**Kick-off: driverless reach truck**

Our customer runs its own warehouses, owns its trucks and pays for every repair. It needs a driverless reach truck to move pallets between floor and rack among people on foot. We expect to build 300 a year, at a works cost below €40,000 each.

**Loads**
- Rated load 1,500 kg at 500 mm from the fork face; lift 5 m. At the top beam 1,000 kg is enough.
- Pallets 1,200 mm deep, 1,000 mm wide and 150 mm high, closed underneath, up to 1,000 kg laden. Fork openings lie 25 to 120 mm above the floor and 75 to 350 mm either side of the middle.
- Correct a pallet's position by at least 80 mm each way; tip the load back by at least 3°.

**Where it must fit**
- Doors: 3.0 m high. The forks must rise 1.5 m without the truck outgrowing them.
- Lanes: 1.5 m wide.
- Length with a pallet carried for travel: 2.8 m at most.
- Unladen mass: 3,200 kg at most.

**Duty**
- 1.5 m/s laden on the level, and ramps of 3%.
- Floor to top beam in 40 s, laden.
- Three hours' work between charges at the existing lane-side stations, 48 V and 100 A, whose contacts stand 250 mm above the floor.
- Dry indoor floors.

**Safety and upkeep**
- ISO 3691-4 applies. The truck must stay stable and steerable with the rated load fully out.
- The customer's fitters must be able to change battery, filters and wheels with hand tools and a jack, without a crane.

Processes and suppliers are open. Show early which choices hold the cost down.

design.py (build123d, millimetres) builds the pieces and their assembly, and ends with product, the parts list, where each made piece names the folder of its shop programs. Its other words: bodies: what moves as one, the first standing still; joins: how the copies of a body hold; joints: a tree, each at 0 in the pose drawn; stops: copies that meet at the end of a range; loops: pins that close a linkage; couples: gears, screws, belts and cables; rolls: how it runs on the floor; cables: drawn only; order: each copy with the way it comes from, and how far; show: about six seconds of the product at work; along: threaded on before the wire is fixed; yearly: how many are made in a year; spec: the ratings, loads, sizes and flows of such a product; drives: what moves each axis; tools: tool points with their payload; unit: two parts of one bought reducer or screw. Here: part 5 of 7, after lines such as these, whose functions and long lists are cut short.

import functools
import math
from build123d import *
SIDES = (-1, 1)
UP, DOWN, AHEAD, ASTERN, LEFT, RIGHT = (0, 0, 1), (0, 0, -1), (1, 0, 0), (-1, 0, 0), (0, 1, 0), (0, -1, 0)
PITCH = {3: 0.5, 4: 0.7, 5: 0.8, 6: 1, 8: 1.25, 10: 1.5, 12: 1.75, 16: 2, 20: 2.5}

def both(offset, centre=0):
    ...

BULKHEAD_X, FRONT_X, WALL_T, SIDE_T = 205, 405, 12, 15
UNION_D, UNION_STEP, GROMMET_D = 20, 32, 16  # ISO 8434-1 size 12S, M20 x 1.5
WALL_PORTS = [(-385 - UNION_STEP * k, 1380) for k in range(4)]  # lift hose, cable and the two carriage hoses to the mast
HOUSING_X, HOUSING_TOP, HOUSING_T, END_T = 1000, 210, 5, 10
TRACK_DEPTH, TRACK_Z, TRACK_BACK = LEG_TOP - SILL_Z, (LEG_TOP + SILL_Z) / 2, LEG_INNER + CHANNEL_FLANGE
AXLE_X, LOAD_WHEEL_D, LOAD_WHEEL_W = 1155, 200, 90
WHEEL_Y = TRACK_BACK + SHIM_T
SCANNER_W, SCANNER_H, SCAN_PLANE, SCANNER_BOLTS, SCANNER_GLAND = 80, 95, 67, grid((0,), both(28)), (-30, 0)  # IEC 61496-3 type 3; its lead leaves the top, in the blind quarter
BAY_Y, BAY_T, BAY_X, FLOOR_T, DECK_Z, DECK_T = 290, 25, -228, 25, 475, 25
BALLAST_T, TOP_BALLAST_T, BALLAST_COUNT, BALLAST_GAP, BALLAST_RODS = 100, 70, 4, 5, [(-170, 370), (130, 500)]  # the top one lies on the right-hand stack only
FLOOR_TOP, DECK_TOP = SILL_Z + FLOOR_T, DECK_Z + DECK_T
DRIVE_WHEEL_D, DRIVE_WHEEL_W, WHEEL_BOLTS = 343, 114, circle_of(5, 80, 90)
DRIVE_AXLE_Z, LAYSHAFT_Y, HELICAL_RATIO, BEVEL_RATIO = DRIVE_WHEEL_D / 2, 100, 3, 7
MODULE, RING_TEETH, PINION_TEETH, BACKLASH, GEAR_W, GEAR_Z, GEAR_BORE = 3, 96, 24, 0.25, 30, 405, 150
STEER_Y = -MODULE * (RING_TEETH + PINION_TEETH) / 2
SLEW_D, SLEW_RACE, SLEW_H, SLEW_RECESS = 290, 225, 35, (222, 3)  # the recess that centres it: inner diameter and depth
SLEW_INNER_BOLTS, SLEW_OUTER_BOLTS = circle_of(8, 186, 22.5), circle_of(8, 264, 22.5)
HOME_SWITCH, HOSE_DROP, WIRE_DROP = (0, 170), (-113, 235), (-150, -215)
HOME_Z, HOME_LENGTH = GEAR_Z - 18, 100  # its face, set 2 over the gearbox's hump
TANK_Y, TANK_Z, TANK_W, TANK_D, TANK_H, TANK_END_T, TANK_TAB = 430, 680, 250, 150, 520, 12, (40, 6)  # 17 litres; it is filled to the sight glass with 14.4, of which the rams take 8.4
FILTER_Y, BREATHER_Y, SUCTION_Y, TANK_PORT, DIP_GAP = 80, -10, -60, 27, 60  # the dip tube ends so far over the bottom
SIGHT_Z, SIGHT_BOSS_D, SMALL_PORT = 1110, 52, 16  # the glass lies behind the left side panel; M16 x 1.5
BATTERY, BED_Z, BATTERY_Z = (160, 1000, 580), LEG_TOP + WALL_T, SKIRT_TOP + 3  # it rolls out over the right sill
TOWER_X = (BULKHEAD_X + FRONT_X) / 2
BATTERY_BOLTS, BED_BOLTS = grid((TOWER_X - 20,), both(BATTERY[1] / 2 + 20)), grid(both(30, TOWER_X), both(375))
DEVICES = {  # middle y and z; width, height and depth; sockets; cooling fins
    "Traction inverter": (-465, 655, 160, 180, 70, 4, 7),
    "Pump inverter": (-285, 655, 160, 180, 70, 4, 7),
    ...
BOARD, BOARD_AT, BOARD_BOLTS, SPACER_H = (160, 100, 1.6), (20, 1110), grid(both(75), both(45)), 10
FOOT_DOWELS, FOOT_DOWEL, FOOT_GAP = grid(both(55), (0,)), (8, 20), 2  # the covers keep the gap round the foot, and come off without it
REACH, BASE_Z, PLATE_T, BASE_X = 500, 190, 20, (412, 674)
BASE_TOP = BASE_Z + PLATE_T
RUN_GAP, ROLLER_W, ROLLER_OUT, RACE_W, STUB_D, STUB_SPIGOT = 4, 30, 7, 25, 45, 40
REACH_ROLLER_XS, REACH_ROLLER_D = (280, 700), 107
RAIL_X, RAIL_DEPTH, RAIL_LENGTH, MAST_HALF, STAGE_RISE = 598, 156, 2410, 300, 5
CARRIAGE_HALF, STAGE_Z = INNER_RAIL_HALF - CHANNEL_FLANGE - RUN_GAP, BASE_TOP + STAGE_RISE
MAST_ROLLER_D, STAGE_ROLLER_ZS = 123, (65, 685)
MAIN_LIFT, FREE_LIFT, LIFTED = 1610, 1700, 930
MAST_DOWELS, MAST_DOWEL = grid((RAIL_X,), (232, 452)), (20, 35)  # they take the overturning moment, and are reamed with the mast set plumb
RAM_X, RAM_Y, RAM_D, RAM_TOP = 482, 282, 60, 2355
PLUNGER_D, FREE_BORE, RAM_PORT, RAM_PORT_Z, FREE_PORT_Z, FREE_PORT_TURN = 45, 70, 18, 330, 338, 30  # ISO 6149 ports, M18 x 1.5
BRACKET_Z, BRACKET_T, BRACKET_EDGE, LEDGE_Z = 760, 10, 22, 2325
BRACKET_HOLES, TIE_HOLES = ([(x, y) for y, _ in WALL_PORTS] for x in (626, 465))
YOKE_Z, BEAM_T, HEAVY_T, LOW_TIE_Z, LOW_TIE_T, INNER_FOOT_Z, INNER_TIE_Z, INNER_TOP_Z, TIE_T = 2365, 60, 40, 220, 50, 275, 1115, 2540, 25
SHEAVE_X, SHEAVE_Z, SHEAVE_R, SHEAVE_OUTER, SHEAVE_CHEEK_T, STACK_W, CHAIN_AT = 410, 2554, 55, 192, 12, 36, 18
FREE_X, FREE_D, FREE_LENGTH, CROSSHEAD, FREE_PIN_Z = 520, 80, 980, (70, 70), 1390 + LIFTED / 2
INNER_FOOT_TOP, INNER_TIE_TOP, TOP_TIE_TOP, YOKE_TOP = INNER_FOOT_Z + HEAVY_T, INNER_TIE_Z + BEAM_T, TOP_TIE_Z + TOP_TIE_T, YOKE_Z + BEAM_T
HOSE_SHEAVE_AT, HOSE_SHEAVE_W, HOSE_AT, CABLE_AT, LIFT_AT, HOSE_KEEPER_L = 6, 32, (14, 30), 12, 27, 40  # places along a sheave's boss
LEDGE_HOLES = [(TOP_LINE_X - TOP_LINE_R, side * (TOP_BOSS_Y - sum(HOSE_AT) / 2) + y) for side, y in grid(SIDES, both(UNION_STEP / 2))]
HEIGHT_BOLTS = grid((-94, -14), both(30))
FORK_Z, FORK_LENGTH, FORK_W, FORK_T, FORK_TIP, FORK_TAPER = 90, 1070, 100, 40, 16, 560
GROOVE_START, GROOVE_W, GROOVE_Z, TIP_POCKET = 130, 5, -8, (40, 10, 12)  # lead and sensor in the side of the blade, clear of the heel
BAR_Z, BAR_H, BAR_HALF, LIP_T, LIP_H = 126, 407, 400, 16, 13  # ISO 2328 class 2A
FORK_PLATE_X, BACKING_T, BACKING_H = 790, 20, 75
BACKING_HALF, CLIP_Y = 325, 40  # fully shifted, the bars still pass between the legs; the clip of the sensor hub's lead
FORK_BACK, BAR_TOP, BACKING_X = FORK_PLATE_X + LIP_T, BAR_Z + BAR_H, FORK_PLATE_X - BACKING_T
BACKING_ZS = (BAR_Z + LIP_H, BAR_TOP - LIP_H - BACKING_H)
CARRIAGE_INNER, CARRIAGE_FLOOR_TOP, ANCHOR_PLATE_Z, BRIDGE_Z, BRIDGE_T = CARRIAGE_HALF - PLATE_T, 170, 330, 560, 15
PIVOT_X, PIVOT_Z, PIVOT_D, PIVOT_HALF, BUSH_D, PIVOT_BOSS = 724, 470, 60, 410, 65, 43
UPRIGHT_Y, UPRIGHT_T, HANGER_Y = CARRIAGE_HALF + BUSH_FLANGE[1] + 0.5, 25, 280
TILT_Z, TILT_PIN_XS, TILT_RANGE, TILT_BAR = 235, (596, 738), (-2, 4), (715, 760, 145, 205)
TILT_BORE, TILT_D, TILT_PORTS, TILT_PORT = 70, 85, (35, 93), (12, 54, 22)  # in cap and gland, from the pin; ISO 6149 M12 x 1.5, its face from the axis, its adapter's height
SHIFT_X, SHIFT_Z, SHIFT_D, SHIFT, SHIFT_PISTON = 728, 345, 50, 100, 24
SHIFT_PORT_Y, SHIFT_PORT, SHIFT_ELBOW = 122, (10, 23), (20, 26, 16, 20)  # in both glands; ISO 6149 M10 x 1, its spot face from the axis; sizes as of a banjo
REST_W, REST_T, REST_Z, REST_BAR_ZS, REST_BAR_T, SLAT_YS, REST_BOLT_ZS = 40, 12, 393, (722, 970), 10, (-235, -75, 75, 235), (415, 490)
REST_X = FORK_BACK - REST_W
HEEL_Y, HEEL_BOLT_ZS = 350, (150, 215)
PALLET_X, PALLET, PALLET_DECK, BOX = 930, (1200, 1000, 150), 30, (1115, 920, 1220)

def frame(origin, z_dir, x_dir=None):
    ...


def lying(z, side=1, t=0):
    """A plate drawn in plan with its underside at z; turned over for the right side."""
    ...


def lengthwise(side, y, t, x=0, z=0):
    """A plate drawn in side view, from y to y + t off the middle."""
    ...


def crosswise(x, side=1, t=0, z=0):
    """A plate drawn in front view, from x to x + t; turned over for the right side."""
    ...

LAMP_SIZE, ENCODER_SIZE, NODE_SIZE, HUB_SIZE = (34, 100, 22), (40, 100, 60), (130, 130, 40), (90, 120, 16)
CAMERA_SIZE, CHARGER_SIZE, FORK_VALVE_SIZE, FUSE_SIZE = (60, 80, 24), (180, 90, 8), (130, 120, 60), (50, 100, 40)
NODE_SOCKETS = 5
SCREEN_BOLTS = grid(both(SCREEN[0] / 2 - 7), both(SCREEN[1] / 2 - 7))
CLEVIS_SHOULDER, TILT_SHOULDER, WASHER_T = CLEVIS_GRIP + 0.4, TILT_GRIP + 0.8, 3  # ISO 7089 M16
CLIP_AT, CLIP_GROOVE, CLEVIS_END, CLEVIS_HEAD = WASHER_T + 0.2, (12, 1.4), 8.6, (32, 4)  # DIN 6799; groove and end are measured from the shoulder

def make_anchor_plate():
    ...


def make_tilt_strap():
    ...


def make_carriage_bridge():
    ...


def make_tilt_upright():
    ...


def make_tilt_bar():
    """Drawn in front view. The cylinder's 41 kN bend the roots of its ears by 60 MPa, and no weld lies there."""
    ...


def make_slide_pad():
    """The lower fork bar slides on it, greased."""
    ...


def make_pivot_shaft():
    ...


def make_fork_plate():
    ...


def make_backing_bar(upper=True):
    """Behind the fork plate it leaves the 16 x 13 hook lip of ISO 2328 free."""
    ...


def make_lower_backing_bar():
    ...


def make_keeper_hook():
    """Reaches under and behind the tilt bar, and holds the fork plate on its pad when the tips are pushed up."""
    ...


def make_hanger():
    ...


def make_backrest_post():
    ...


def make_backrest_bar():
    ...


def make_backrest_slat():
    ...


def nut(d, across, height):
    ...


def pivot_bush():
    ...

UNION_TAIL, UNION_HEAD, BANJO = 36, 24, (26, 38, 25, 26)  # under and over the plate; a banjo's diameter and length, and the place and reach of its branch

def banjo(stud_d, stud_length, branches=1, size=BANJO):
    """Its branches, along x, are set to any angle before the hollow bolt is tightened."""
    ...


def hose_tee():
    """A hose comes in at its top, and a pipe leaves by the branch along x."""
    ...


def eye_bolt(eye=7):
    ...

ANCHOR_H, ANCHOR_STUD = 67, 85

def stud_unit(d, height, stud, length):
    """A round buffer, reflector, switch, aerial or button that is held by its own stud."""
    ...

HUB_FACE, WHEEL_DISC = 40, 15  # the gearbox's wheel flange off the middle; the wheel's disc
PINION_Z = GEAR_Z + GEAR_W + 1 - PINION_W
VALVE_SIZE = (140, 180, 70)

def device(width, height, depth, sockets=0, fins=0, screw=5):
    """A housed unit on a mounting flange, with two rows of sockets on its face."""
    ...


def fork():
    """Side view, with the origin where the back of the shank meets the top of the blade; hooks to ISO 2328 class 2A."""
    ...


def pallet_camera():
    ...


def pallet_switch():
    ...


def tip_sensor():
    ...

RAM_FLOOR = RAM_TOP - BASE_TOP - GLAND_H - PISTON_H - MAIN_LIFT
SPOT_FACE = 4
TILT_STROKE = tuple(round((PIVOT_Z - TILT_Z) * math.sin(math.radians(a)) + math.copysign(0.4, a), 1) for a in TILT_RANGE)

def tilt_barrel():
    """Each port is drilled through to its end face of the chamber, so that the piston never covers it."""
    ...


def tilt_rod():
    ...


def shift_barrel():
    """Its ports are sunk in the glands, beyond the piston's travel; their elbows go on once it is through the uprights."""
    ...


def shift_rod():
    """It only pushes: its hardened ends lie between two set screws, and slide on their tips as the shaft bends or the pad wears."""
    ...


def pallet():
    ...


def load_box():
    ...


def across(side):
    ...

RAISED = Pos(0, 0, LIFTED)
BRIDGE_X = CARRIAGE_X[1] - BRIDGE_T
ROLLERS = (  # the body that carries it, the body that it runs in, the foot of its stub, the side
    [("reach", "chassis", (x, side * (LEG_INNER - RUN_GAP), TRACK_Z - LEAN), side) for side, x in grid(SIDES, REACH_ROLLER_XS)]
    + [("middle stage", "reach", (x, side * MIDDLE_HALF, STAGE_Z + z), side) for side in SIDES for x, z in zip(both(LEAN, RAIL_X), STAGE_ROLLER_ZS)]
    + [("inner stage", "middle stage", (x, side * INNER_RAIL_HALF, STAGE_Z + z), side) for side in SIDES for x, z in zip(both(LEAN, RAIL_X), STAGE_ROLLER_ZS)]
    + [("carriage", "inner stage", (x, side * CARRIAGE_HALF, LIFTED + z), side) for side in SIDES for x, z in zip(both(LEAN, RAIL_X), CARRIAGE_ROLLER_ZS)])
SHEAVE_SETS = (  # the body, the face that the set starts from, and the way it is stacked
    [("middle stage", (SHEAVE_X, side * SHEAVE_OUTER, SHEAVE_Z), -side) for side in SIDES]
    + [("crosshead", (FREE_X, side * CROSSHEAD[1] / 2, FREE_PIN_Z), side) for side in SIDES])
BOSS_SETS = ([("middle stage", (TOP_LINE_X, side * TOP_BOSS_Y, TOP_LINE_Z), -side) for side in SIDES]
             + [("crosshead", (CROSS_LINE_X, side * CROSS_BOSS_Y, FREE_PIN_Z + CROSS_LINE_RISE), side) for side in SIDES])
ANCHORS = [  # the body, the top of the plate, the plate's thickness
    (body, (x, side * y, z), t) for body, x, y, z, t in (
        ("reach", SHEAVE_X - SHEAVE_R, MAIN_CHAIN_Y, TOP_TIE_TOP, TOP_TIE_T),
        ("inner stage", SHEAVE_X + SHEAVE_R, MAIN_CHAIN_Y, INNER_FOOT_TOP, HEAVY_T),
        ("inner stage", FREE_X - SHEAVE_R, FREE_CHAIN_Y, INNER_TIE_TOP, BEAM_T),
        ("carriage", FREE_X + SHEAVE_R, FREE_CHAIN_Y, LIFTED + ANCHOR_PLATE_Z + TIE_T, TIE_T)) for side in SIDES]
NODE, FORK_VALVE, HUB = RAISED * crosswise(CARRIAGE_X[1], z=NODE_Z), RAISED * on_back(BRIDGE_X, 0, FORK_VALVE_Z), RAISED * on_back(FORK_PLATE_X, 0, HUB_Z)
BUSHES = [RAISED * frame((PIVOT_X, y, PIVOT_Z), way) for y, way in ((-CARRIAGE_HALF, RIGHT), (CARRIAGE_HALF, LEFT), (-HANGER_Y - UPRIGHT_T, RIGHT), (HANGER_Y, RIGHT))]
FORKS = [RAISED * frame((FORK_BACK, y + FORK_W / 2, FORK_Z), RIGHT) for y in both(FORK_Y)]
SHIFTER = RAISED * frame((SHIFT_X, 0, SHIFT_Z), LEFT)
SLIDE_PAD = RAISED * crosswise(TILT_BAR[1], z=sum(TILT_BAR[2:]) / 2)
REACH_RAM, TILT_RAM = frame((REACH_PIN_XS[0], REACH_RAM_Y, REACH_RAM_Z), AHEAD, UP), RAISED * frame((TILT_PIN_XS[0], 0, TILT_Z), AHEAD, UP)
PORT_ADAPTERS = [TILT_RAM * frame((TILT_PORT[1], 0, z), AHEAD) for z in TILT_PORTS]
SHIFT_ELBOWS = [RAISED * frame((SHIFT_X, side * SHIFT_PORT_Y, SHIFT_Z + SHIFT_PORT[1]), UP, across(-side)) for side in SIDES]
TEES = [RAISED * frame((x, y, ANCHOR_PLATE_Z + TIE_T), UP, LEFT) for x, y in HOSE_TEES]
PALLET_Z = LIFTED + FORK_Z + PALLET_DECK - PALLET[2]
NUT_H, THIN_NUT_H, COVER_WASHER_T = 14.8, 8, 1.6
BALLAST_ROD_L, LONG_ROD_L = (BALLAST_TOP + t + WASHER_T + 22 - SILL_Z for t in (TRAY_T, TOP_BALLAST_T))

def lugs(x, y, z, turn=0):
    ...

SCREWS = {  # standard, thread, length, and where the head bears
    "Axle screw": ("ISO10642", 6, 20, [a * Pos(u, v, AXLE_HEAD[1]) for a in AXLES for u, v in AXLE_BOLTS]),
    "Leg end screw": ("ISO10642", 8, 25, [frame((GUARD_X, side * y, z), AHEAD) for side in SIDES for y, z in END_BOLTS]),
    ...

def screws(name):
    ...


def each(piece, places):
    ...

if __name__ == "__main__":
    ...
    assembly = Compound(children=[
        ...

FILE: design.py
        RAISED * lying(ANCHOR_PLATE_Z) * make_anchor_plate(),  # Anchor plate-1
        *each(make_tilt_strap(), [RAISED * p for p in lugs(TILT_PIN_XS[0], 0, TILT_Z)]),  # Tilt strap
        RAISED * crosswise(BRIDGE_X) * make_carriage_bridge(),  # Carriage bridge-1
        NODE * device(*NODE_SIZE, NODE_SOCKETS),  # Carriage node-1
        FORK_VALVE * device(*FORK_VALVE_SIZE),  # Fork valve-1
        *each(hose_tee(), TEES),  # Hose tee
        *each(pivot_bush(), BUSHES),  # Pivot bush
        TILT_RAM * tilt_barrel(),  # Tilt barrel-1
        TILT_RAM * tilt_rod(),  # Tilt rod-1
        *each(stud_unit(17, TILT_PORT[2], TILT_PORT[0], 10), PORT_ADAPTERS),  # Port adapter
        *each(make_tilt_upright(), [RAISED * lengthwise(side, UPRIGHT_Y, UPRIGHT_T) for side in SIDES]),  # Tilt upright

        RAISED * crosswise(TILT_BAR[0]) * make_tilt_bar(),  # Tilt bar-1
        SLIDE_PAD * make_slide_pad(),  # Slide pad-1
        RAISED * frame((PIVOT_X, 0, PIVOT_Z), LEFT) * make_pivot_shaft(),  # Pivot shaft-1
        SHIFTER * shift_barrel(),  # Shift barrel-1
        SHIFTER * shift_rod(),  # Shift rod-1
        *each(banjo(SHIFT_PORT[0], 8, size=SHIFT_ELBOW), SHIFT_ELBOWS),  # Shift elbow
        *each(nut(16, 24, THIN_NUT_H), [RAISED * frame((SHIFT_X, side * (HANGER_Y + UPRIGHT_T), SHIFT_Z), across(side)) for side in SIDES]),  # Shift lock nut
        RAISED * crosswise(FORK_PLATE_X) * make_fork_plate(),  # Fork plate-1
        RAISED * Pos(BACKING_X, 0, BACKING_ZS[0]) * make_lower_backing_bar(),  # Lower backing bar-1
        RAISED * Pos(BACKING_X, 0, BACKING_ZS[1]) * make_backing_bar(),  # Backing bar-1
        RAISED * lengthwise(1, -UPRIGHT_T / 2, UPRIGHT_T) * make_keeper_hook(),  # Keeper hook-1
        RAISED * frame((BACKING_X + BACKING_T / 2, CLIP_Y, BAR_TOP - LIP_H), UP, LEFT) * eye_bolt(5),  # Cable clip-1
        *each(make_hanger(), [RAISED * lengthwise(side, HANGER_Y, UPRIGHT_T) for side in SIDES]),  # Hanger
        *each(fork(), FORKS),  # Fork
        *each(tip_sensor(), [f * Pos(FORK_T + FORK_LENGTH, GROOVE_Z, FORK_W) for f in FORKS]),  # Tip sensor
        *each(make_backrest_post(), [RAISED * lengthwise(side, BAR_HALF, REST_T, REST_X) for side in SIDES]),  # Backrest post
        *each(make_backrest_bar(), [RAISED * Pos(REST_X, 0, z) for z in REST_BAR_ZS]),  # Backrest bar
        *each(make_backrest_slat(), [RAISED * Pos(REST_X, y, REST_BAR_ZS[0] + REST_BAR_T) for y in SLAT_YS]),  # Backrest slat
        *each(pallet_switch(), [RAISED * Pos(0, y, 0) * crosswise(FORK_BACK) for y in both(HEEL_Y)]),  # Pallet switch
        RAISED * Pos(FORK_PLATE_X + LIP_T / 2, 0, BAR_Z) * pallet_camera(),  # Pallet camera-1
        HUB * device(*HUB_SIZE),  # Sensor hub-1
        Pos(PALLET_X, 0, PALLET_Z) * pallet(),  # Pallet-1
        Pos(PALLET_X + PALLET[0] / 2, 0, PALLET_Z + PALLET[2]) * load_box(),  # Box-1
        *screws("Axle screw"),  # Axle screw
        *screws("Leg end screw"),  # Leg end screw
        *screws("Guard screw"),  # Guard screw
        *screws("Leg scanner screw"),  # Leg scanner screw
        *screws("Rear scanner screw"),  # Rear scanner screw
        *screws("Wheel bolt"),  # Wheel bolt
        *screws("Ring gear screw"),  # Ring gear screw
        *screws("Slewing screw"),  # Slewing screw
        *screws("Traction motor screw"),  # Traction motor screw
        *screws("Steering motor screw"),  # Steering motor screw
        *screws("Drive plate screw"),  # Drive plate screw
        *screws("Pump screw"),  # Pump screw
        *screws("Tank screw"),  # Tank screw
        *screws("Valve screw"),  # Valve screw
        *screws("Bed screw"),  # Bed screw
        *screws("Battery screw"),  # Battery screw
        *screws("Charge fuse screw"),  # Charge fuse screw
        *screws("Panel screw"),  # Panel screw
        *screws("Panel unit screw"),  # Panel unit screw
        *screws("Board screw"),  # Board screw
        *screws("Fan screw"),  # Fan screw
        *screws("Lamp screw"),  # Lamp screw
        *screws("Encoder screw"),  # Encoder screw
        *screws("Height encoder screw"),  # Height encoder screw
        *screws("Charger screw"),  # Charger screw
        *screws("Rear camera screw"),  # Rear camera screw
        *screws("Node screw"),  # Node screw
        *screws("Fork valve screw"),  # Fork valve screw
        *screws("Hub screw"),  # Hub screw
        *screws("Cover screw"),  # Cover screw
        *screws("Side panel screw"),  # Side panel screw
        *screws("Front panel screw"),  # Front panel screw
        *screws("Lid screw"),  # Lid screw
        *screws("Screen screw"),  # Screen screw
        *screws("Console screw"),  # Console screw
        *screws("Post screw"),  # Post screw
        *screws("Lidar screw"),  # Lidar screw
        *screws("Mast screw"),  # Mast screw
        *screws("Cheek screw"),  # Cheek screw
        *screws("Ram foot screw"),  # Ram foot screw
        *screws("Yoke screw"),  # Yoke screw
        *screws("Wing screw"),  # Wing screw
        *screws("Stop screw"),  # Stop screw
        *screws("Keeper screw"),  # Keeper screw
        *screws("Rear keeper screw"),  # Rear keeper screw
        *screws("Crosshead keeper screw"),  # Crosshead keeper screw
        *screws("Boss screw"),  # Boss screw
        *screws("Slack switch screw"),  # Slack switch screw
        *screws("Free ram screw"),  # Free ram screw
        *screws("Clamp screw"),  # Clamp screw
        *screws("End screw"),  # End screw
        *screws("Crosshead set screw"),  # Crosshead set screw
        *screws("Pivot set screw"),  # Pivot set screw
        *screws("Pad screw"),  # Pad screw
        *screws("Shift barrel screw"),  # Shift barrel screw
        *screws("Shift rod screw"),  # Shift rod screw
        *screws("Fork lock screw"),  # Fork lock screw
        *screws("Backrest screw"),  # Backrest screw
        *screws("Pallet switch screw"),  # Pallet switch screw
        *screws("Pallet camera screw"),  # Pallet camera screw
    ])


# ======================================================================================================================
# Pieces

S355, S235, C45, CRMO = "structural steel S355", "mild steel S235", "steel C45", "alloy steel 42CrMo4"
BLACK, GLOSS, ZINC, STEEL = "#1b1d21 paint", "#101114 paint", "zinc steel", "steel"


def made(material, finish, *names):
    return {name: {"folder": name.lower().replace(" ", "_"), "material": material, "finish": finish} for name in names}


def thread(d, start, way, length, male=False, pitch=None):
    return {"male": male, "d": d, "pitch": pitch or PITCH[d], "from": list(start), "to": [a + length * b for a, b in zip(start, way)]}


def stud(d, length, pitch=None):
    return [thread(d, (0, 0, 0), DOWN, length, True, pitch)]


def bought(name, grams, finish, material="steel", threads=None, **more):
    return {"bought": name, "grams": grams, "finish": finish, "material": material, **({"threads": threads} if threads else {}), **more}


GEARBOX = "vertical drive gearbox, helical and spiral bevel, 21:1, oil bath"
MOTOR = "AC traction motor 48 V 4 kW, 22 N m, with spring-applied 24 V brake of 60 N m and two-channel safety encoder"
STEERING = "steering servo motor 48 V 750 W with 50:1 planetary gearbox, long bearing nose, spring-applied brake and absolute safety encoder"
SLEWING, BEARING = "four-point slewing bearing 150 x 290, sealed", "double-row ball bearing 3207-2RS"
MAIN_RAM, FREE_RAM = "hydraulic plunger cylinder 45 x 1610", "single-acting hydraulic cylinder 70/50 x 850"
REACH_ROLLER, MAST_ROLLER = (f"combined mast bearing 45 x {d} x 30 with oil-filled polyamide thrust pad, sealed" for d in (REACH_ROLLER_D, MAST_ROLLER_D))
REACH_CYLINDER = "double-acting hydraulic cylinder 40/25 x 500 with spherical eyes and counterbalance valve"
TILT_CYLINDER = "double-acting hydraulic cylinder 70/32 x 25 with spherical eyes and position sensor"
SHIFT_CYLINDER = "double-rod hydraulic cylinder 40/22 x 200 with position sensor"
TYRE_BROWN, DARK_UNIT = "#3a2f28 plastic", "#24262b plastic"

PIECES = {
    **made(S355, BLACK, "Bulkhead", "Front wall", "Battery floor", "Right side plate", "Left side plate", "Right track", "Left track", "Leg plate", "Wheel kerb", "Ballast floor", "Tip pad", "Bay wall",
           "Clevis lug", "Leg end", "Drive plate", "Reach base", "Reach side", "Mast seat", "Gusset", "Outer rail", "Stage rail", "Outer mid tie", "Outer top tie", "Middle low tie", "Yoke",
           "Sheave cheek", "Inner foot", "Inner mid tie", "Inner top tie", "Crosshead", "Roller plate", "Carriage floor", "Anchor plate", "Tilt strap", "Carriage bridge", "Tilt upright",
           "Tilt bar", "Fork plate", "Backing bar", "Hanger", "Roller stub", "Cross bar", "Clamp lug", "Right leg end", "Stage stop", "Mast knee", "Ram collar",
           "Lower backing bar", "Keeper hook", "Band rib", "Middle tie", "Inner sheave cheek", "Crosshead cheek"),
    **made(S235, BLACK, "Wheel hood", "Skirt", "Scanner shelf", "Ridge plate", "Cover post", "Post tie", "Hood arm", "Ballast", "Top ballast", "Scanner guard", "Pump tray", "Pump stand", "Tank shell",
           "Tank bottom", "Tank lid", "Tank tab", "Side panel", "Console", "Post foot", "Column", "Head floor", "Head", "Head roof", "Collar", "Collar cap", "Lidar post", "Lidar plate",
           "Right cheek", "Left cheek", "Mast band", "Backrest post", "Backrest bar", "Backrest slat", "Leg conduit", "Chain keeper", "Front panel", "Sight boss"),
    **made(S235, STEEL, "Tank baffle"),
    **made(S235, GLOSS, "Tower lid"),
    **made(S235, ZINC, "Distance tube", "Shim", "Mast shim", "End washer"),
    **made(C45, "blackened steel", "Load axle", "Chain sheave", "Sheave boss"),
    **made(CRMO, "blackened steel", "Clevis pin", "Tilt pin", "Sheave pin", "Crosshead pin", "Ring gear", "Steering pinion"),
    **made(CRMO, "chrome", "Pivot shaft"),
    **made("acetal (POM)", "black plastic", "Hose sheave", "Cable sheave", "Crosshead sheave", "Hose clamp", "Slide pad"),
    **made("aluminium 5052-H32", "aluminium", "Electrical panel"),
    **made("ABS", "#777d87 plastic", "Rear cover"),
    **made("ABS", "#101114 plastic", "Hood"),
    **made("acrylic", "#e8702a plastic", "Trim strip"),
    **made("FR4", "green", "IO board"),
    # Screws go in with medium thread locker; those of the covers have a nylon patch instead.
    **{name: {"bought": f"{standard} M{d}x{length}", "finish": "blackened steel"} for name, (standard, d, length, _) in SCREWS.items()},
    "Ballast floor": {**made(S355, BLACK, "Ballast floor")["Ballast floor"], "threads": [thread(16, (x, y, 0), UP, FLOOR_T) for x, y in BALLAST_RODS]},
    "Drive plate": {**made(S355, BLACK, "Drive plate")["Drive plate"], "threads": [thread(12, (*HOME_SWITCH, 0), UP, DECK_T, pitch=1)]},
    "Front wall": {**made(S355, BLACK, "Front wall")["Front wall"], "threads": [thread(UNION_D, (y, z, 0), UP, WALL_T, pitch=1.5) for y, z in WALL_PORTS]},
    **{name: {**made(S235, BLACK, name)[name], "threads": [thread(UNION_D, (x, y, 0), UP, BRACKET_T, pitch=1.5) for x, y in spots]}
       for name, spots in (("Hose bracket", BRACKET_HOLES), ("Pipe bracket", TIE_HOLES), ("Hose ledge", LEDGE_HOLES))},
    "Ballast rod": {"bought": f"ROD M16x{BALLAST_ROD_L}"},
    "Long ballast rod": {"bought": f"ROD M16x{LONG_ROD_L}"},
    **{name: {"bought": "ISO7089 M16"} for name in ("Ballast washer", "Pin washer")},
    "Shift lock nut": {"bought": "ISO4035 M16"},
    "Keeper nut": {"bought": "ISO7040 M8"},
    **{name: {"bought": f"ISO2338 {d}x{length}"} for name, (d, length) in (("Mast dowel", MAST_DOWEL), ("Post dowel", FOOT_DOWEL))},
    "Keeper sleeve": bought("spacer sleeve 8.4 x 12 x 36", 16, ZINC),
    "Hose keeper": bought("spacer sleeve 8.4 x 12 x 40", 18, ZINC),
    "Wing spacer": bought("spacer sleeve 13 x 24 x 45", 112, ZINC),
    "Roller shim": bought("shim washer DIN 988, 45 x 55 x 2", 12, STEEL),
    "Bulkhead elbow": bought("bulkhead banjo elbow ISO 8434-1 12S, 400 bar", 220, ZINC, threads=stud(UNION_D, UNION_TAIL, 1.5)),
    "Bulkhead union": bought("straight bulkhead union ISO 8434-1 12S, 400 bar", 120, ZINC, threads=stud(UNION_D, UNION_TAIL, 1.5)),
    "Lift manifold": bought("bulkhead banjo ISO 8434-1 12S with three branches, 400 bar", 480, ZINC, threads=stud(UNION_D, UNION_TAIL, 1.5)),
    "Hose tee": bought("elbow ISO 8434-1 12S on a mounting stud M12, 400 bar", 140, ZINC, threads=stud(12, 16)),
    "Port adapter": bought("straight stud adapter ISO 6149 M12 x 1.5 for DN5 hose, 400 bar", 35, ZINC, threads=stud(TILT_PORT[0], 10, 1.5)),
    "Shift elbow": bought("banjo elbow M10 x 1 for DN5 hose, 250 bar", 70, ZINC, threads=stud(SHIFT_PORT[0], 8, 1)),
    "Angled feed-through": bought("angled M12 panel feed-through in M20 x 1.5, IP67", 70, "chrome", "brass", stud(UNION_D, UNION_TAIL, 1.5)),
    "Feed-through": bought("M12 panel feed-through in M20 x 1.5 with branch socket, IP67", 60, "chrome", "brass", stud(UNION_D, UNION_TAIL, 1.5)),
    "Burst valve": bought("hose-burst valve in a banjo M18 x 1.5, shuts at 30 L/min", 190, ZINC, threads=stud(RAM_PORT, 12, 1.5)),
    "Pressure sensor": bought("two-channel safety pressure sensor 250 bar, 24 V, M14 x 1.5", 110, STEEL, threads=stud(14, 12, 1.5)),
    "Slack chain switch": bought("roller-lever safety limit switch 24 V, positive opening", 180, DARK_UNIT, "zinc"),
    "Fork": bought("forged fork ISO 2330, 1070 x 100 x 40, hooks ISO 2328 2A, with sensor pocket and lead groove", 46000, BLACK),
    "Window lining": bought("self-adhesive rubber edge trim, cut to length", 25, "black rubber", "rubber"),
    **{name: bought("wide washer ISO 7093, 6.4 x 18", 3, "blackened steel") for name in ("Cover washer", "Clamp washer")},
    "Grommet": bought("rubber cable bush 12 in 16", 3, "black rubber", "rubber"),
    "Conduit bush": bought("rubber cable bush 10 for square tube 20 x 2", 3, "black rubber", "rubber"),
    **{name: {"bought": "ISO4032 M16"} for name in ("Ballast nut", "Anchor nut", "Anchor lock nut")},
    "Thin nut": {"bought": "ISO4035 M16x1.5"},
    "Home switch nut": {"bought": "ISO4035 M12x1"},
    "Pin clip": {"bought": "DIN6799 12"},
    "Button nut": bought("mounting nut M22 x 1.5", 4, "black plastic", "PA6", [thread(22, (0, 0, 0), UP, 6, pitch=1.5)]),
    "Board spacer": bought("hexagon spacer M3 x 10, male and female", 2, "brass", "brass", stud(3, 5) + [thread(3, (0, 0, SPACER_H), DOWN, 7)]),
    "Wire eye": bought("eye bolt M6", 12, ZINC, threads=stud(6, 12)),
    "Cable clip": bought("screw-in cable clip M6 for 5 mm", 4, "black plastic", "PA6", stud(6, 12)),
    "Chain anchor": bought("leaf chain anchor M16 for BL534", 280, "blackened steel", threads=[thread(16, (0, 0, 22), DOWN, ANCHOR_STUD + 22, True)]),
    "Pivot bush": bought("PTFE-lined flanged bronze bush 60 x 65 x 22", 110, "bronze", "bronze"),
    "Bearing inner ring": bought(BEARING, 190, STEEL),
    "Bearing outer ring": bought(BEARING, 250, STEEL),
    "Reach roller race": bought(REACH_ROLLER, 650, STEEL),
    "Reach roller": bought(REACH_ROLLER, 950, STEEL),
    "Reach thrust pad": bought(REACH_ROLLER, 35, "black plastic", "PA6"),
    "Mast roller race": bought(MAST_ROLLER, 650, STEEL),
    "Mast roller": bought(MAST_ROLLER, 1600, STEEL),
    "Mast thrust pad": bought(MAST_ROLLER, 35, "black plastic", "PA6"),
    "Load wheel": bought("polyurethane load wheel 200 x 90", 7500, BLACK, "cast iron"),
    "Load tyre": bought("polyurethane load wheel 200 x 90", 1100, TYRE_BROWN, "polyurethane"),
    "Drive wheel": bought("polyurethane drive wheel 343 x 114", 17000, BLACK, "cast iron"),
    "Drive tyre": bought("polyurethane drive wheel 343 x 114", 3400, "#b5683c plastic", "polyurethane"),
    "Gearbox case": bought(GEARBOX, 36000, "dark grey paint", "cast iron", [thread(10, (u, v, GEAR_Z), DOWN, 18) for u, v in SLEW_INNER_BOLTS]),
    "Gearbox input": bought(GEARBOX, 1000, STEEL),
    "Gearbox layshaft": bought(GEARBOX, 3300, STEEL),
    "Gearbox output": bought(GEARBOX, 6000, STEEL, threads=[thread(12, (u, v, HUB_FACE), UP, 24) for u, v in WHEEL_BOLTS]),
    "Slewing outer ring": bought(SLEWING, 6700, STEEL, threads=[thread(10, (u, v, SLEW_H), DOWN, SLEW_H) for u, v in SLEW_OUTER_BOLTS]),
    "Slewing inner ring": bought(SLEWING, 5800, STEEL),
    "Traction motor": bought(MOTOR, 24000, "dark grey paint"),
    "Traction rotor": bought(MOTOR, 13000, STEEL),
    "Traction brake": bought(MOTOR, 5000, ZINC),
    "Traction encoder": bought(MOTOR, 200, DARK_UNIT, "PA6"),
    "Steering motor": bought(STEERING, 9000, "aluminium", "aluminium"),
    "Steering shaft": bought(STEERING, 1700, STEEL, threads=[thread(8, (0, 0, PINION_Z + 0.5 - DECK_TOP), UP, 19)]),
    "Home switch": bought("inductive proximity switch M12 x 100, 24 V, 4 mm range", 60, "chrome", "brass", [thread(12, (0, 0, 0), UP, HOME_LENGTH, True, 1)]),
    "Pump unit": bought("AC pump motor 48 V 5 kW with gear pump 8 cm3, 160 bar", 38000, "dark grey paint"),
    "Valve block": bought("proportional valve block 24 V with 160 bar relief and holding valves", 14000, ZINC, threads=[thread(14, (VALVE_SIZE[0] / 2, 0, VALVE_SIZE[2] / 2), ASTERN, 15, pitch=1.5)]),
    "Fork valve": bought("two-section solenoid valve 24 V with load-holding checks", 2500, ZINC),
    "Return filter": bought("tank-top return filter 10 um, M27 x 2, with dip tube", 1000, "white paint", threads=stud(TANK_PORT, 12, 2)),
    "Breather": bought("filler breather M16 x 1.5", 60, "black plastic", "PA6", stud(16, 12, 1.5)),
    "Suction fitting": bought("suction strainer fitting M27 x 2 for DN19 hose", 220, ZINC, threads=stud(TANK_PORT, 12, 2)),
    "Sight glass": bought("oil sight glass M27 x 2", 40, "aluminium", "aluminium", stud(TANK_PORT, 11, 2)),
    "Drain cock": bought("oil drain cock M16 x 1.5 with hose tail and cap", 150, "brass", "brass", stud(SMALL_PORT, TANK_END_T, 1.5)),
    "Level switch": bought("capacitive oil level switch 24 V, M16 x 1.5, probe 140", 160, STEEL, threads=stud(SMALL_PORT, TANK_END_T, 1.5)),
    "Main barrel": bought(MAIN_RAM, 17000, BLACK, threads=[thread(12, (0, 0, 0), UP, 24), thread(RAM_PORT, (SPOT_FACE - RAM_D / 2, 0, RAM_PORT_Z - BASE_TOP), AHEAD, 15, pitch=1.5)]),
    "Main rod": bought(MAIN_RAM, 15000, "chrome", threads=[thread(12, (0, 0, YOKE_Z - BASE_TOP - RAM_FLOOR), DOWN, 24)]),
    "Free barrel": bought(FREE_RAM, 11500, BLACK, threads=[thread(12, (0, 0, 0), UP, 24), thread(RAM_PORT, (SPOT_FACE - FREE_D / 2, 0, FREE_PORT_Z - INNER_FOOT_TOP), AHEAD, 15, pitch=1.5)]),
    "Free rod": bought(FREE_RAM, 15000, "chrome"),
    "Reach barrel": bought(REACH_CYLINDER, 4700, BLACK),
    "Reach rod": bought(REACH_CYLINDER, 2700, "chrome"),
    "Tilt barrel": bought(TILT_CYLINDER, 2500, BLACK, threads=[thread(TILT_PORT[0], (TILT_PORT[1], 0, z), ASTERN, 12, pitch=1.5) for z in TILT_PORTS]),
    "Tilt rod": bought(TILT_CYLINDER, 1100, "chrome"),
    "Shift barrel": bought(SHIFT_CYLINDER, 2400, BLACK, threads=[thread(SHIFT_PORT[0], (0, -SHIFT_PORT[1], z), LEFT, 10, pitch=1) for z in both(SHIFT_PORT_Y)]),
    "Shift rod": bought(SHIFT_CYLINDER, 1900, "chrome"),
    "Battery": bought("lithium iron phosphate battery 48 V 200 Ah with management, protection and thermistors", 200000, "dark grey paint"),
    "Battery plug": bought("battery plug 48 V 320 A with pilot contacts and pull handle", 550, DARK_UNIT, "PA6"),
    "Roller bed": bought("battery roller bed 1080 x 120", 15000, ZINC, threads=[thread(10, (x - TOWER_X, y, BATTERY_Z - BED_Z), DOWN, 25) for x, y in BATTERY_BOLTS]),
    "Charge fuse": bought("fuse holder with 125 A fuse", 160, DARK_UNIT, "PA6"),
    "Traction inverter": bought("AC motor controller 48 V 250 A with safe torque off", 2300, "aluminium", "aluminium"),
    "Pump inverter": bought("AC motor controller 48 V 250 A with safe torque off", 2300, "aluminium", "aluminium"),
    "Steering drive": bought("servo drive 48 V 50 A with safe torque off", 700, "aluminium", "aluminium"),
    "Main contactor": bought("contactor 48 V 300 A with 24 V coil and precharge", 700, DARK_UNIT, "PA6"),
    "Main fuse": bought("fuse holder with 200 A fuse and 15 A tap", 250, DARK_UNIT, "PA6"),
    "Steering fuse": bought("fuse holder with 30 A fuse", 120, DARK_UNIT, "PA6"),
    "Converter": bought("isolated DC converter 48 V to 24 V 20 A", 900, "aluminium", "aluminium"),
    "Computer": bought("industrial computer 24 V 45 W with Wi-Fi, CAN and digital inputs", 2000, "dark grey paint", "aluminium"),
    "Safety controller": bought("two-channel safety controller 24 V with motion monitor, CANopen Safety and Ethernet", 1000, "yellow plastic", "PC"),
    "Network switch": bought("Ethernet switch 24 V with passive PoE, 1 A on each of two ports", 350, "dark grey paint", "aluminium"),
    "Carriage node": bought("CANopen Safety input and output node 24 V, IP67", 500, DARK_UNIT, "PA6"),
    "Sensor hub": bought("M8 sensor hub 24 V, IP67", 150, DARK_UNIT, "PA6"),
    "Fan": bought("fan 120 mm 24 V 6 W", 220, "black plastic", "PBT"),
    "Signal lamp": bought("LED signal lamp 24 V 3 W", 90, "white plastic", "PC"),
    "Draw-wire encoder": bought("absolute draw-wire safety encoder, 1 m, CANopen Safety, 24 V", 600, DARK_UNIT, "aluminium"),
    "Height encoder": bought("absolute draw-wire safety encoder, 6 m, CANopen Safety, 24 V", 1800, DARK_UNIT, "aluminium", [thread(6, (u, v, 0), DOWN, 14) for u, v in HEIGHT_BOLTS]),
    "Safety scanner": bought("safety laser scanner IEC 61496-3 type 3, 270 deg, 24 V, with switchable protective fields to 5 m", 800, DARK_UNIT, "aluminium",
                             [thread(5, (u, v, 0), UP, 10) for u, v in SCANNER_BOLTS]),
    "Lidar": bought("3D lidar 360 deg 24 V 7 W, passive PoE", 280, "#5f7f86 plastic", "aluminium"),
    "Rear camera": bought("depth camera 24 V, passive PoE", 200, DARK_UNIT, "aluminium"),
    "Pallet camera": bought("time-of-flight pallet camera 24 V with CAN", 350, DARK_UNIT, "aluminium"),
    "Pallet switch": bought("photoelectric pallet switch 24 V in a steel housing, 200 mm range", 1200, BLACK),
    "Tip sensor": bought("photoelectric sensor 24 V", 10, "black plastic", "PC"),
    "Screen": bought("7 inch touch screen 24 V", 600, "#6f7896 plastic", "PC", [thread(4, (u, v, 0), UP, 7) for u, v in SCREEN_BOLTS]),
    "Stop button": bought("emergency stop button 22 mm, two channels", 60, "#8e1f24 plastic", "PA6", stud(22, 20, 1.5)),
    "Aerial": bought("Wi-Fi puck aerial", 80, "white plastic", "ASA", stud(16, 14, 1.5)),
    "Horn": bought("panel sounder 24 V 3 W, 90 dB", 90, "black plastic", "ABS", stud(16, 14, 1.5)),
    "Key switch": bought("key switch 16 mm", 40, "dark grey paint", "zinc", stud(16, 20, 1.5)),
    "Reset button": bought("push button 16 mm", 30, "dark grey paint", "zinc", stud(16, 20, 1.5)),
    "Charging plate": bought("charging contact plate 48 V 100 A", 600, DARK_UNIT, "PA6"),
    "Safety edge": bought("pressure-sensitive foam bumper ISO 13856-3, two channels, shaped to order, self-adhesive", 3500, "black rubber", "foam"),
    "Buffer": bought("rubber buffer 30 x 10 with M6 stud", 20, "black rubber", threads=stud(6, END_T)),
    "Reflector": bought("round reflector 45 with M6 stud", 15, "light grey plastic", "acrylic", stud(6, 12)),
    "Pallet": bought("closed-bottom plastic pallet 1200 x 1000", 18000, "#2456b8 plastic", "HDPE", prop=True),
    "Box": bought("carton", 7000, "#dfe5ee paint", "card", prop=True),
}


def no(name, *numbers):
    return [f"{name}-{k}" for k in numbers]


def one(*names):
    return [f"{name}-1" for name in names]


def upto(name, last, first=1):
    return no(name, *range(first, last + 1))


def every(*names):
    return [copy for name in names for copy in upto(name, len(SCREWS[name][3]))]


def roller(k):
    """Race, roller and thrust pad on stub k."""
    kind, number = ("Reach", k) if k <= 4 else ("Mast", k - 4)
    return [f"{kind} roller race-{number}", f"{kind} roller-{number}", f"{kind} thrust pad-{number}"]


def bearing(k):
    return [f"Bearing inner ring-{k}", f"Bearing outer ring-{k}"]


def clevis(k):
    return [f"Pin washer-{k}", f"Clevis pin-{k}" if k < 4 else "Tilt pin-1", f"Pin clip-{k}"]


def boss_parts(k):
    return [f"Sheave boss-{k}", f"End washer-{k + 5}", f"Boss screw-{k}", f"Hose keeper-{k}"]


def stubs_of(body):
    return [k for k, row in enumerate(ROLLERS, 1) if row[0] == body]


def small_parts(body):
    """Stubs, shims, races, anchors, sheave spacers and bosses that a body carries."""
    return ([c for k in stubs_of(body) for c in (f"Roller stub-{k}", f"Roller shim-{k}", *roller(k)[::2])]
            + [f"{name}-{k}" for k, row in enumerate(ANCHORS, 1) if row[0] == body for name in ("Chain anchor", "Anchor nut", "Anchor lock nut")]
            + [c for k, row in enumerate(SHEAVE_SETS, 1) if row[0] == body for c in (bearing(4 + k)[0], *no("Shim", 2 * k + 1, 2 * k + 2), f"End washer-{k}", f"End screw-{k}", *boss_parts(k))])


LINE_SHEAVES = ["Cable sheave-1", "Hose sheave-1", "Crosshead sheave-1", "Crosshead sheave-2"]
BODIES = {
    "chassis": one("Bulkhead"),
    "steered unit": one("Gearbox case", "Ring gear", "Slewing inner ring") + every("Ring gear screw"),
    "drive wheel": one("Gearbox output", "Drive wheel", "Drive tyre") + every("Wheel bolt"),
    "layshaft": one("Gearbox layshaft"),
    "rotor": one("Gearbox input", "Traction rotor"),
    "pinion": one("Steering shaft", "Steering pinion") + ["End washer-5", "End screw-5"],
    **{f"{name} wheel": [f"Load wheel-{k}", f"Load tyre-{k}", *no("Bearing outer ring", 2 * k - 1, 2 * k)] for k, name in ((1, "right"), (2, "left"))},
    "reach": one("Reach base", "Cross bar", "Right cheek", "Left cheek", "Outer mid tie", "Outer top tie", "Mast band", "Hose bracket", "Pipe bracket", "Hose ledge", "Reach rod") + upto("Gusset", 4)
    + [c for name in ("Reach side", "Mast seat", "Mast shim", "Outer rail", "Band rib", "Main barrel", "Burst valve", "Wing spacer", "Slack switch screw") for c in upto(name, 2)]
    + no("Clevis lug", 3, 4) + clevis(2) + one("Lift manifold", "Slack chain switch", "Height encoder", "Wire eye") + upto("Bulkhead union", 8) + upto("Feed-through", 3) + upto("Mast dowel", 4)
    + no("Grommet", 11, 12) + every("Mast screw", "Cheek screw", "Ram foot screw", "Wing screw", "Height encoder screw") + small_parts("reach"),
    "middle stage": one("Middle low tie", "Yoke") + upto("Stop screw", 4) + upto("Keeper sleeve", 4) + no("Shim", 11, 12)
    + [c for name in ("Stage rail", "Middle tie", "Stage stop", "Mast knee", "Main rod", "Sheave pin", "Sheave cheek", "Inner sheave cheek", "Keeper nut") for c in upto(name, 2)]
    + every("Yoke screw", "Keeper screw", "Rear keeper screw") + small_parts("middle stage"),
    "inner stage": one("Inner foot", "Inner mid tie", "Inner top tie", "Ram collar", "Free barrel", "Free ram screw") + upto("Clamp lug", 2) + upto("Hose clamp", 4)
    + [c for name in ("Stage rail", "Stage stop", "Mast knee") for c in no(name, 3, 4)] + upto("Stop screw", 8, 5) + ["Burst valve-3"]
    + upto("Clamp washer", 4) + every("Clamp screw") + small_parts("inner stage"),
    "crosshead": one("Free rod", "Crosshead", "Chain keeper", "Crosshead pin") + upto("Crosshead cheek", 2) + every("Crosshead set screw", "Crosshead keeper screw") + small_parts("crosshead"),
    "carriage": one("Carriage floor", "Anchor plate", "Carriage bridge", "Carriage node", "Fork valve") + upto("Roller plate", 2) + upto("Tilt strap", 2) + upto("Pivot bush", 2)
    + clevis(3) + ["Wire eye-2", "Slack chain switch-2"] + upto("Hose tee", 2) + no("Slack switch screw", 3, 4) + every("Node screw", "Fork valve screw") + small_parts("carriage"),
    "tilt barrel": one("Tilt barrel") + upto("Port adapter", 2),
    "tilt rod": one("Tilt rod"),
    "tilt frame": one("Tilt bar", "Slide pad", "Pivot shaft", "Shift barrel") + upto("Tilt upright", 2) + upto("Shift elbow", 2) + clevis(4)
    + every("Pivot set screw", "Pad screw", "Shift barrel screw"),
    "forks": one("Fork plate", "Backing bar", "Lower backing bar", "Keeper hook", "Cable clip", "Shift rod", "Pallet camera", "Sensor hub", "Pallet", "Box") + no("Pivot bush", 3, 4) + upto("Backrest slat", 4)
    + [c for name in ("Hanger", "Fork", "Tip sensor", "Backrest post", "Backrest bar", "Pallet switch", "Shift lock nut") for c in upto(name, 2)]
    + every("Shift rod screw", "Fork lock screw", "Backrest screw", "Pallet switch screw", "Pallet camera screw", "Hub screw"),
    **{f"roller {k}": [roller(k)[1]] for k in range(1, len(ROLLERS) + 1)},
    **{f"chain sheave {k}": [f"Chain sheave-{k}", bearing(4 + k)[1]] for k in range(1, 5)},
    **{f"hose sheave {k}": [copy] for k, copy in enumerate(LINE_SHEAVES, 1)},
}


def joint(name, kind, on, moves, at, axis, limits=None):
    return {"name": name, "type": kind, "on": on, "moves": moves, "at": list(at), "axis": list(axis), **({"range": list(limits)} if limits else {})}


JOINTS = [
    joint("steer", "hinge", "chassis", "steered unit", (0, 0, DECK_Z - 20), UP, (-90, 90)),
    joint("traction", "hinge", "steered unit", "drive wheel", (0, LAYSHAFT_Y, DRIVE_AXLE_Z), LEFT),
    joint("layshaft", "hinge", "steered unit", "layshaft", (0, LAYSHAFT_Y, 300), UP),
    joint("rotor", "hinge", "steered unit", "rotor", (0, 0, GEAR_Z), UP),
    joint("pinion", "hinge", "chassis", "pinion", (0, STEER_Y, DECK_TOP), UP),
    *[joint(f"{name} wheel", "hinge", "chassis", f"{name} wheel", (AXLE_X, side * (WHEEL_Y + LOAD_WHEEL_W / 2), LOAD_WHEEL_D / 2), LEFT) for side, name in zip(SIDES, ("right", "left"))],
    joint("reach", "slide", "chassis", "reach", (RAIL_X, 0, TRACK_Z), AHEAD, (0, REACH)),
    joint("main lift", "slide", "reach", "middle stage", (RAIL_X, 0, STAGE_Z), UP, (0, MAIN_LIFT)),
    joint("inner lift", "slide", "middle stage", "inner stage", (RAIL_X, 0, STAGE_Z), UP, (0, MAIN_LIFT)),
    # No catch waits for the reach: the safety controller lowers the forks between the legs only empty and centred, and a pallet or shifted forks only at full reach
    {**joint("free lift", "slide", "inner stage", "carriage", (RAIL_X, 0, LIFTED + PIVOT_Z), UP, (-LIFTED, FREE_LIFT - LIFTED)), "after": {"reach": REACH}},
    joint("free ram", "slide", "inner stage", "crosshead", (FREE_X, 0, INNER_TIE_Z), UP, (-LIFTED / 2, (FREE_LIFT - LIFTED) / 2)),
    joint("tilt", "hinge", "carriage", "tilt frame", (PIVOT_X, 0, LIFTED + PIVOT_Z), RIGHT, TILT_RANGE),
    joint("tilt barrel", "hinge", "carriage", "tilt barrel", (TILT_PIN_XS[0], 0, LIFTED + TILT_Z), LEFT),
    joint("tilt rod", "slide", "tilt barrel", "tilt rod", (TILT_PIN_XS[0] + 80, 0, LIFTED + TILT_Z), AHEAD, TILT_STROKE),
    joint("side shift", "slide", "tilt frame", "forks", (PIVOT_X, 0, LIFTED + PIVOT_Z), LEFT, (-SHIFT, SHIFT)),
    *[joint(f"roller {k}", "hinge", body, f"roller {k}", (x, y + side * (ROLLER_OUT + ROLLER_W / 2), z), LEFT) for k, (body, _, (x, y, z), side) in enumerate(ROLLERS, 1)],
    *[joint(f"{name} sheave {k}", "hinge", body, f"{name} sheave {k}", (x, y + way * at, z), LEFT)
      for name, sets, at in (("chain", SHEAVE_SETS, CHAIN_AT), ("hose", BOSS_SETS, sum(HOSE_AT) / 2)) for k, (body, (x, y, z), way) in enumerate(sets, 1)],
]


def joined(kind, first, *others):
    return [[first, other, kind] for other in others]


def weld(first, *others):
    return joined("weld", first, *others)


POST = one("Post foot", "Column", "Head floor", "Head", "Head roof", "Collar", "Collar cap", "Lidar post", "Lidar plate")
STUB_HOSTS = [host for pair in (upto("Reach side", 2), upto("Stage rail", 2), no("Stage rail", 3, 4), upto("Roller plate", 2)) for host in pair for _ in range(2)]
LEG_ENDS = one("Right leg end", "Leg end")
GROMMET_HOSTS = one("Bulkhead", "Battery floor", "Battery floor", "Left side plate", "Left side plate") + LEG_ENDS + upto("Scanner guard", 2) + ["Scanner shelf-2"] + one("Reach base", "Mast band")

JOINS = [  # MAG fillet welds, unless another join is named; the mast's ties, the tilt bar and the gussets in the reach sides are welded all round with a throat of 6
    *weld("Bulkhead-1", *one("Battery floor", "Right side plate", "Left side plate", "Right track", "Left track", "Ridge plate"),
          *[c for name in ("Ballast floor", "Bay wall", "Post tie", "Hood arm") for c in upto(name, 2)]),
    *weld("Front wall-1", *one("Battery floor", "Right side plate", "Left side plate", "Ridge plate")),
    *[row for k, side in ((1, "Right"), (2, "Left")) for row in (
        *weld(f"{side} side plate-1", *no("Leg plate", 2 * k - 1, 2 * k), f"Wheel hood-{k}", "Skirt-1"),
        *weld(f"{side} track-1", *no("Leg plate", 2 * k - 1, 2 * k), f"Wheel kerb-{k}", f"Leg conduit-{k}"),
        *weld(f"Wheel kerb-{k}", f"Wheel hood-{k}"),
        *weld(f"Ballast floor-{k}", f"Tip pad-{k}", f"Bay wall-{k}", "Skirt-1"),
        *weld(f"Cover post-{k}", "Skirt-1", f"Post tie-{k}"),
        *weld(f"Scanner shelf-{k}", "Skirt-1"),
        *weld(f"Clevis lug-{k}", "Ballast floor-2"),
        *weld("Reach base-1", f"Reach side-{k}", f"Mast seat-{k}", f"Clevis lug-{k + 2}", *no("Gusset", 2 * k - 1, 2 * k)),
        *[row for host in ("Mast seat", "Reach side") for row in weld(f"{host}-{k}", *no("Gusset", 2 * k - 1, 2 * k))],
        *weld(f"Outer rail-{k}", *one("Outer mid tie", "Outer top tie"), f"Band rib-{k}"), *weld("Mast band-1", f"Band rib-{k}"),
        *weld(f"Stage rail-{k}", *one("Middle low tie", "Yoke"), *upto("Middle tie", 2)),
        *weld("Yoke-1", f"Sheave cheek-{k}", f"Inner sheave cheek-{k}"), *weld("Chain keeper-1", f"Crosshead cheek-{k}"),
        *weld(f"Stage rail-{k + 2}", *one("Inner foot", "Inner mid tie", "Inner top tie"), f"Clamp lug-{k}"),
        *weld(f"Mast knee-{k}", f"Stage rail-{k}", "Yoke-1"), *weld(f"Mast knee-{k + 2}", f"Stage rail-{k + 2}", "Inner mid tie-1"),
        *weld(f"Roller plate-{k}", *one("Carriage floor", "Anchor plate", "Carriage bridge")),
        *weld(f"Tilt strap-{k}", *one("Carriage floor", "Anchor plate")),
        *weld("Tilt bar-1", f"Tilt upright-{k}"),
        *weld("Fork plate-1", f"Hanger-{k}"),
        *weld(f"Backrest bar-{k}", *upto("Backrest post", 2), *upto("Backrest slat", 4)),
        *weld("Tank shell-1", f"Tank tab-{k}"),
        [f"Pivot bush-{k}", f"Roller plate-{k}", "press"], [f"Pivot bush-{k + 2}", f"Hanger-{k}", "press"],
        *joined("press", f"Mast seat-{k}", *no("Mast dowel", 2 * k - 1, 2 * k)), [f"Post dowel-{k}", "Ridge plate-1", "press"], [f"Battery plug-{k}", "Battery-1", "press"],
        *joined("press", f"Leg conduit-{k}", *no("Conduit bush", 2 * k - 1, 2 * k)),
        [f"Tip sensor-{k}", f"Fork-{k}", "glue"])],  # potted
    *weld("Reach base-1", "Cross bar-1"), *weld("Outer top tie-1", *one("Mast band", "Hose ledge")), *weld("Outer rail-1", "Hose bracket-1"), *weld("Outer mid tie-1", "Pipe bracket-1"),
    *weld("Pump tray-1", "Pump stand-1"), *weld("Tank shell-1", *one("Tank bottom", "Tank lid", "Sight boss")), *weld("Tank bottom-1", "Tank baffle-1"),
    *weld("Fork plate-1", *one("Backing bar", "Lower backing bar")), *weld("Keeper hook-1", *one("Lower backing bar", "Fork plate")),
    *weld("Inner mid tie-1", "Ram collar-1"), *weld("Crosshead-1", "Chain keeper-1"),
    *[[a, b, "weld"] for a, b in zip(POST, POST[1:])],
    *[[f"Roller stub-{k}", host, "weld"] for k, host in enumerate(STUB_HOSTS, 1)],
    *[[f"Roller stub-{k}", roller(k)[0], "press"] for k in range(1, len(ROLLERS) + 1)],
    *[[bearing(k)[1], f"Load wheel-{(k + 1) // 2}" if k <= 4 else f"Chain sheave-{k - 4}", "press"] for k in range(1, 9)],
    *[[host, f"Grommet-{k}", "press"] for k, host in enumerate(GROMMET_HOSTS, 1)], *joined("glue", "Bulkhead-1", *upto("Window lining", 2)),
    ["Trim strip-1", "Rear cover-1", "glue"], ["Safety edge-1", "Skirt-1", "glue"],  # acrylic foam tape
    ["Box-1", "Pallet-1", "rests"],  # the load lies on the forks by its weight, and moves with their body
]


# ======================================================================================================================
# Order of assembly

def put(copies, way=None, travel=100):
    return {"put": [copies] if isinstance(copies, str) else copies, **({"from": list(way), "travel": travel} if way else {})}


def put_by(copies, *moves):
    return {"put": [copies] if isinstance(copies, str) else copies, "path": [list(m) for m in moves]}


def group(name, *steps):
    return {"group": name, "steps": list(steps)}


def outward(place):
    return tuple(round(v, 4) + 0.0 for v in place.z_axis.direction)


def drive_in(name, *numbers):
    """Screws of one name, a step for each way they come from."""
    _, _, length, places = SCREWS[name]
    ways = {}
    for k in numbers or range(1, len(places) + 1):
        ways.setdefault(outward(places[k - 1]), []).append(f"{name}-{k}")
    return [put(copies, way, length + 10) for way, copies in ways.items()]


def pairs(name, travel=100, first=1):
    """The right copy from the right, the left one from the left."""
    return [put(f"{name}-{first + k}", across(side), travel) for k, side in enumerate(SIDES)]


def fit_stubs(body):
    return [put(f"Roller stub-{k}", across(ROLLERS[k - 1][3]), 40) for k in stubs_of(body)]


def fit_rollers(body):
    return [put(copies, across(ROLLERS[k - 1][3]), 50) for k in stubs_of(body) for copies in (f"Roller shim-{k}", roller(k))]


def fit_anchors(*numbers):
    return [step for k in numbers for step in (
        group(f"anchor {k}", put(f"Chain anchor-{k}"), put(f"Anchor lock nut-{k}", DOWN, 110)), put(f"@anchor {k}", UP, 100), put(f"Anchor nut-{k}", DOWN, 70))]


def sheave_with_bearing(k):
    return group(f"sheave {k}", put(f"Chain sheave-{k}"), put(bearing(4 + k), across(-SHEAVE_SETS[k - 1][2]), 40), put(f"Shim-{2 * k + 2}", across(SHEAVE_SETS[k - 1][2]), 20))


def fit_hose_sheave(k, way):
    """Sheave and boss come in together; the washer and its screw hold them."""
    axis = across(BOSS_SETS[k - 1][2])
    return [group(f"hose sheave {k}", put(f"Sheave boss-{k}"), put(LINE_SHEAVES[k - 1], axis, 40)), put(f"@hose sheave {k}", way, 220),
            put(f"End washer-{k + 5}", axis, 20), *drive_in("Boss screw", k), put(f"Hose keeper-{k}", UP, 40)]


def fit_clevis_pin(k, clip_from, travel=CLEVIS_SHOULDER + CLEVIS_END + 2):
    washer, pin, clip = clevis(k)
    return [put(washer, clip_from, 40), put(pin, RIGHT, travel), put(clip, clip_from, 30)]


def fit_load_wheel(k, side):
    return [put_by(f"Conduit bush-{2 * k - 1}", (-15, 0, 0), (0, side * 50, 0), (0, 0, -200)), put(f"Conduit bush-{2 * k}", AHEAD, 80),
            group(f"load wheel {k}", put([f"Load wheel-{k}", f"Load tyre-{k}"]), put(bearing(2 * k - 1), across(-side), 40), put(f"Distance tube-{k}", across(side), 80), put(bearing(2 * k), across(side), 40)),
            put(f"@load wheel {k}", DOWN, 220), put(f"Shim-{k}", DOWN, 100), put(f"Load axle-{k}", across(side), 150)]


def fit_leg_end(k):
    return [group(f"leg end {k}", put(LEG_ENDS[k - 1]), put(f"Buffer-{k}", ASTERN, 30), put(f"Grommet-{k + 5}", AHEAD, 30)), put(f"@leg end {k}", AHEAD),
            *drive_in("Leg end screw", *range(4 * k - 3, 4 * k + 1)),
            group(f"scanner {k}", put(f"Scanner guard-{k}"), put(f"Grommet-{k + 7}", UP, 30), put(f"Safety scanner-{k}", AHEAD), *drive_in("Leg scanner screw", 2 * k - 1, 2 * k)),
            put(f"@scanner {k}", AHEAD), *drive_in("Guard screw", *range(4 * k - 3, 4 * k + 1))]


def fit_stops(*numbers):
    return [put(no("Stage stop", *numbers), UP, 60), *drive_in("Stop screw", *[2 * k - end for k in numbers for end in (1, 0)])]


ORDER = [
    # The chassis is welded, then coated.
    put("Bulkhead-1"), put(upto("Ballast floor", 2), ASTERN), put(upto("Tip pad", 2), DOWN), put(upto("Clevis lug", 2), UP), put(upto("Bay wall", 2), UP, 450),
    put(one("Right track", "Left track"), AHEAD), put("Battery floor-1", AHEAD, 1100), put("Right side plate-1", RIGHT), put("Left side plate-1", LEFT),
    put("Front wall-1", UP, 1400), put(no("Leg plate", 1, 3), DOWN), put(no("Leg plate", 2, 4), UP), put(upto("Wheel kerb", 2), UP), put(upto("Leg conduit", 2), UP), put(upto("Wheel hood", 2), UP),
    put("Skirt-1", ASTERN, 400), put(upto("Scanner shelf", 2), ASTERN), put("Ridge plate-1", UP), *pairs("Cover post"), put(upto("Post tie", 2), UP, 450), put(upto("Hood arm", 2), ASTERN),
    *fit_load_wheel(1, -1), *fit_load_wheel(2, 1), *drive_in("Axle screw"), *pairs("Reflector", 30),
    put(upto("Bulkhead elbow", 3) + ["Angled feed-through-1"], AHEAD, 50), put(["Grommet-1", *upto("Window lining", 2)], ASTERN, 30), put(no("Grommet", 2, 3, 10), UP, 30), put(no("Grommet", 4, 5), RIGHT, 30),
    put(no("Signal lamp", 3, 4), AHEAD), *drive_in("Lamp screw", 5, 6, 7, 8), put_by("Charge fuse-1", (20, 0, 0), (0, 250, 0)), *drive_in("Charge fuse screw"),
    put("Safety scanner-3", ASTERN), *drive_in("Rear scanner screw"), put("Charging plate-1", LEFT), *drive_in("Charger screw"),
    put("Draw-wire encoder-1", DOWN, 200), *drive_in("Encoder screw"), put(one("Reach barrel", "Reach rod"), AHEAD, 1500), *fit_clevis_pin(1, UP),
    *[put_by(no("Ballast", k, k + BALLAST_COUNT), (0, 0, 430), (-600, 0, 0)) for k in range(1, BALLAST_COUNT + 1)],
    put_by("Top ballast-1", (0, 0, 30), (-600, 0, 0)), put(upto("Ballast rod", 2) + upto("Long ballast rod", 2), UP, 540),
    # The drive unit is built on its plate.
    group("drive unit",
          put(one("Gearbox case", "Gearbox input", "Gearbox layshaft", "Gearbox output")), put(one("Drive wheel", "Drive tyre"), RIGHT, 250), *drive_in("Wheel bolt"),
          put("Ring gear-1", UP), put(one("Slewing inner ring", "Slewing outer ring"), UP), *drive_in("Ring gear screw"),
          group("drive plate", put("Drive plate-1"), put("Home switch-1", DOWN, 30), put("Home switch nut-1", DOWN, 100)), put("@drive plate", UP, 150), *drive_in("Slewing screw")),
    put_by("@drive unit", (0, 0, 490), (-700, 0, 0)), *drive_in("Drive plate screw"),
    group("tank", put("Tank bottom-1"), put("Tank baffle-1", UP), put("Tank shell-1", UP, 200), put("Tank lid-1", UP), put(upto("Tank tab", 2), AHEAD), put("Sight boss-1", LEFT),
          put("Breather-1", UP, 40), put(one("Suction fitting", "Drain cock"), DOWN, 40), put("Level switch-1", DOWN, 170)),
    put("@tank", ASTERN, 500), *drive_in("Tank screw"), put("Return filter-1", UP, 480), put("Sight glass-1", LEFT, 30),
    group("pump stand", put("Pump tray-1"), put("Pump stand-1", UP), put("Pump unit-1", UP, 150), *drive_in("Pump screw")),
    put_by("@pump stand", (0, 0, 60), (-500, 0, 0)), put(upto("Ballast washer", 4), UP, 50), put(upto("Ballast nut", 4), UP, 50),
    put("Valve block-1", ASTERN, 500), *drive_in("Valve screw"), put("Fan-1", ASTERN, 500), *drive_in("Fan screw"),
    group("electrical panel", put("Electrical panel-1"), put(one(*DEVICES), ASTERN), *drive_in("Panel unit screw"), put(upto("Board spacer", 4), ASTERN, 20), put("IO board-1", ASTERN, 30), *drive_in("Board screw")),
    put_by("@electrical panel", (-10, 0, 0), (0, 0, 40), (-500, 0, 0)), *drive_in("Panel screw"), put("Pressure sensor-1", RIGHT, 30),
    put_by(one("Steering motor", "Steering shaft"), (0, 0, 120), (-400, 0, 0)), *drive_in("Steering motor screw"),
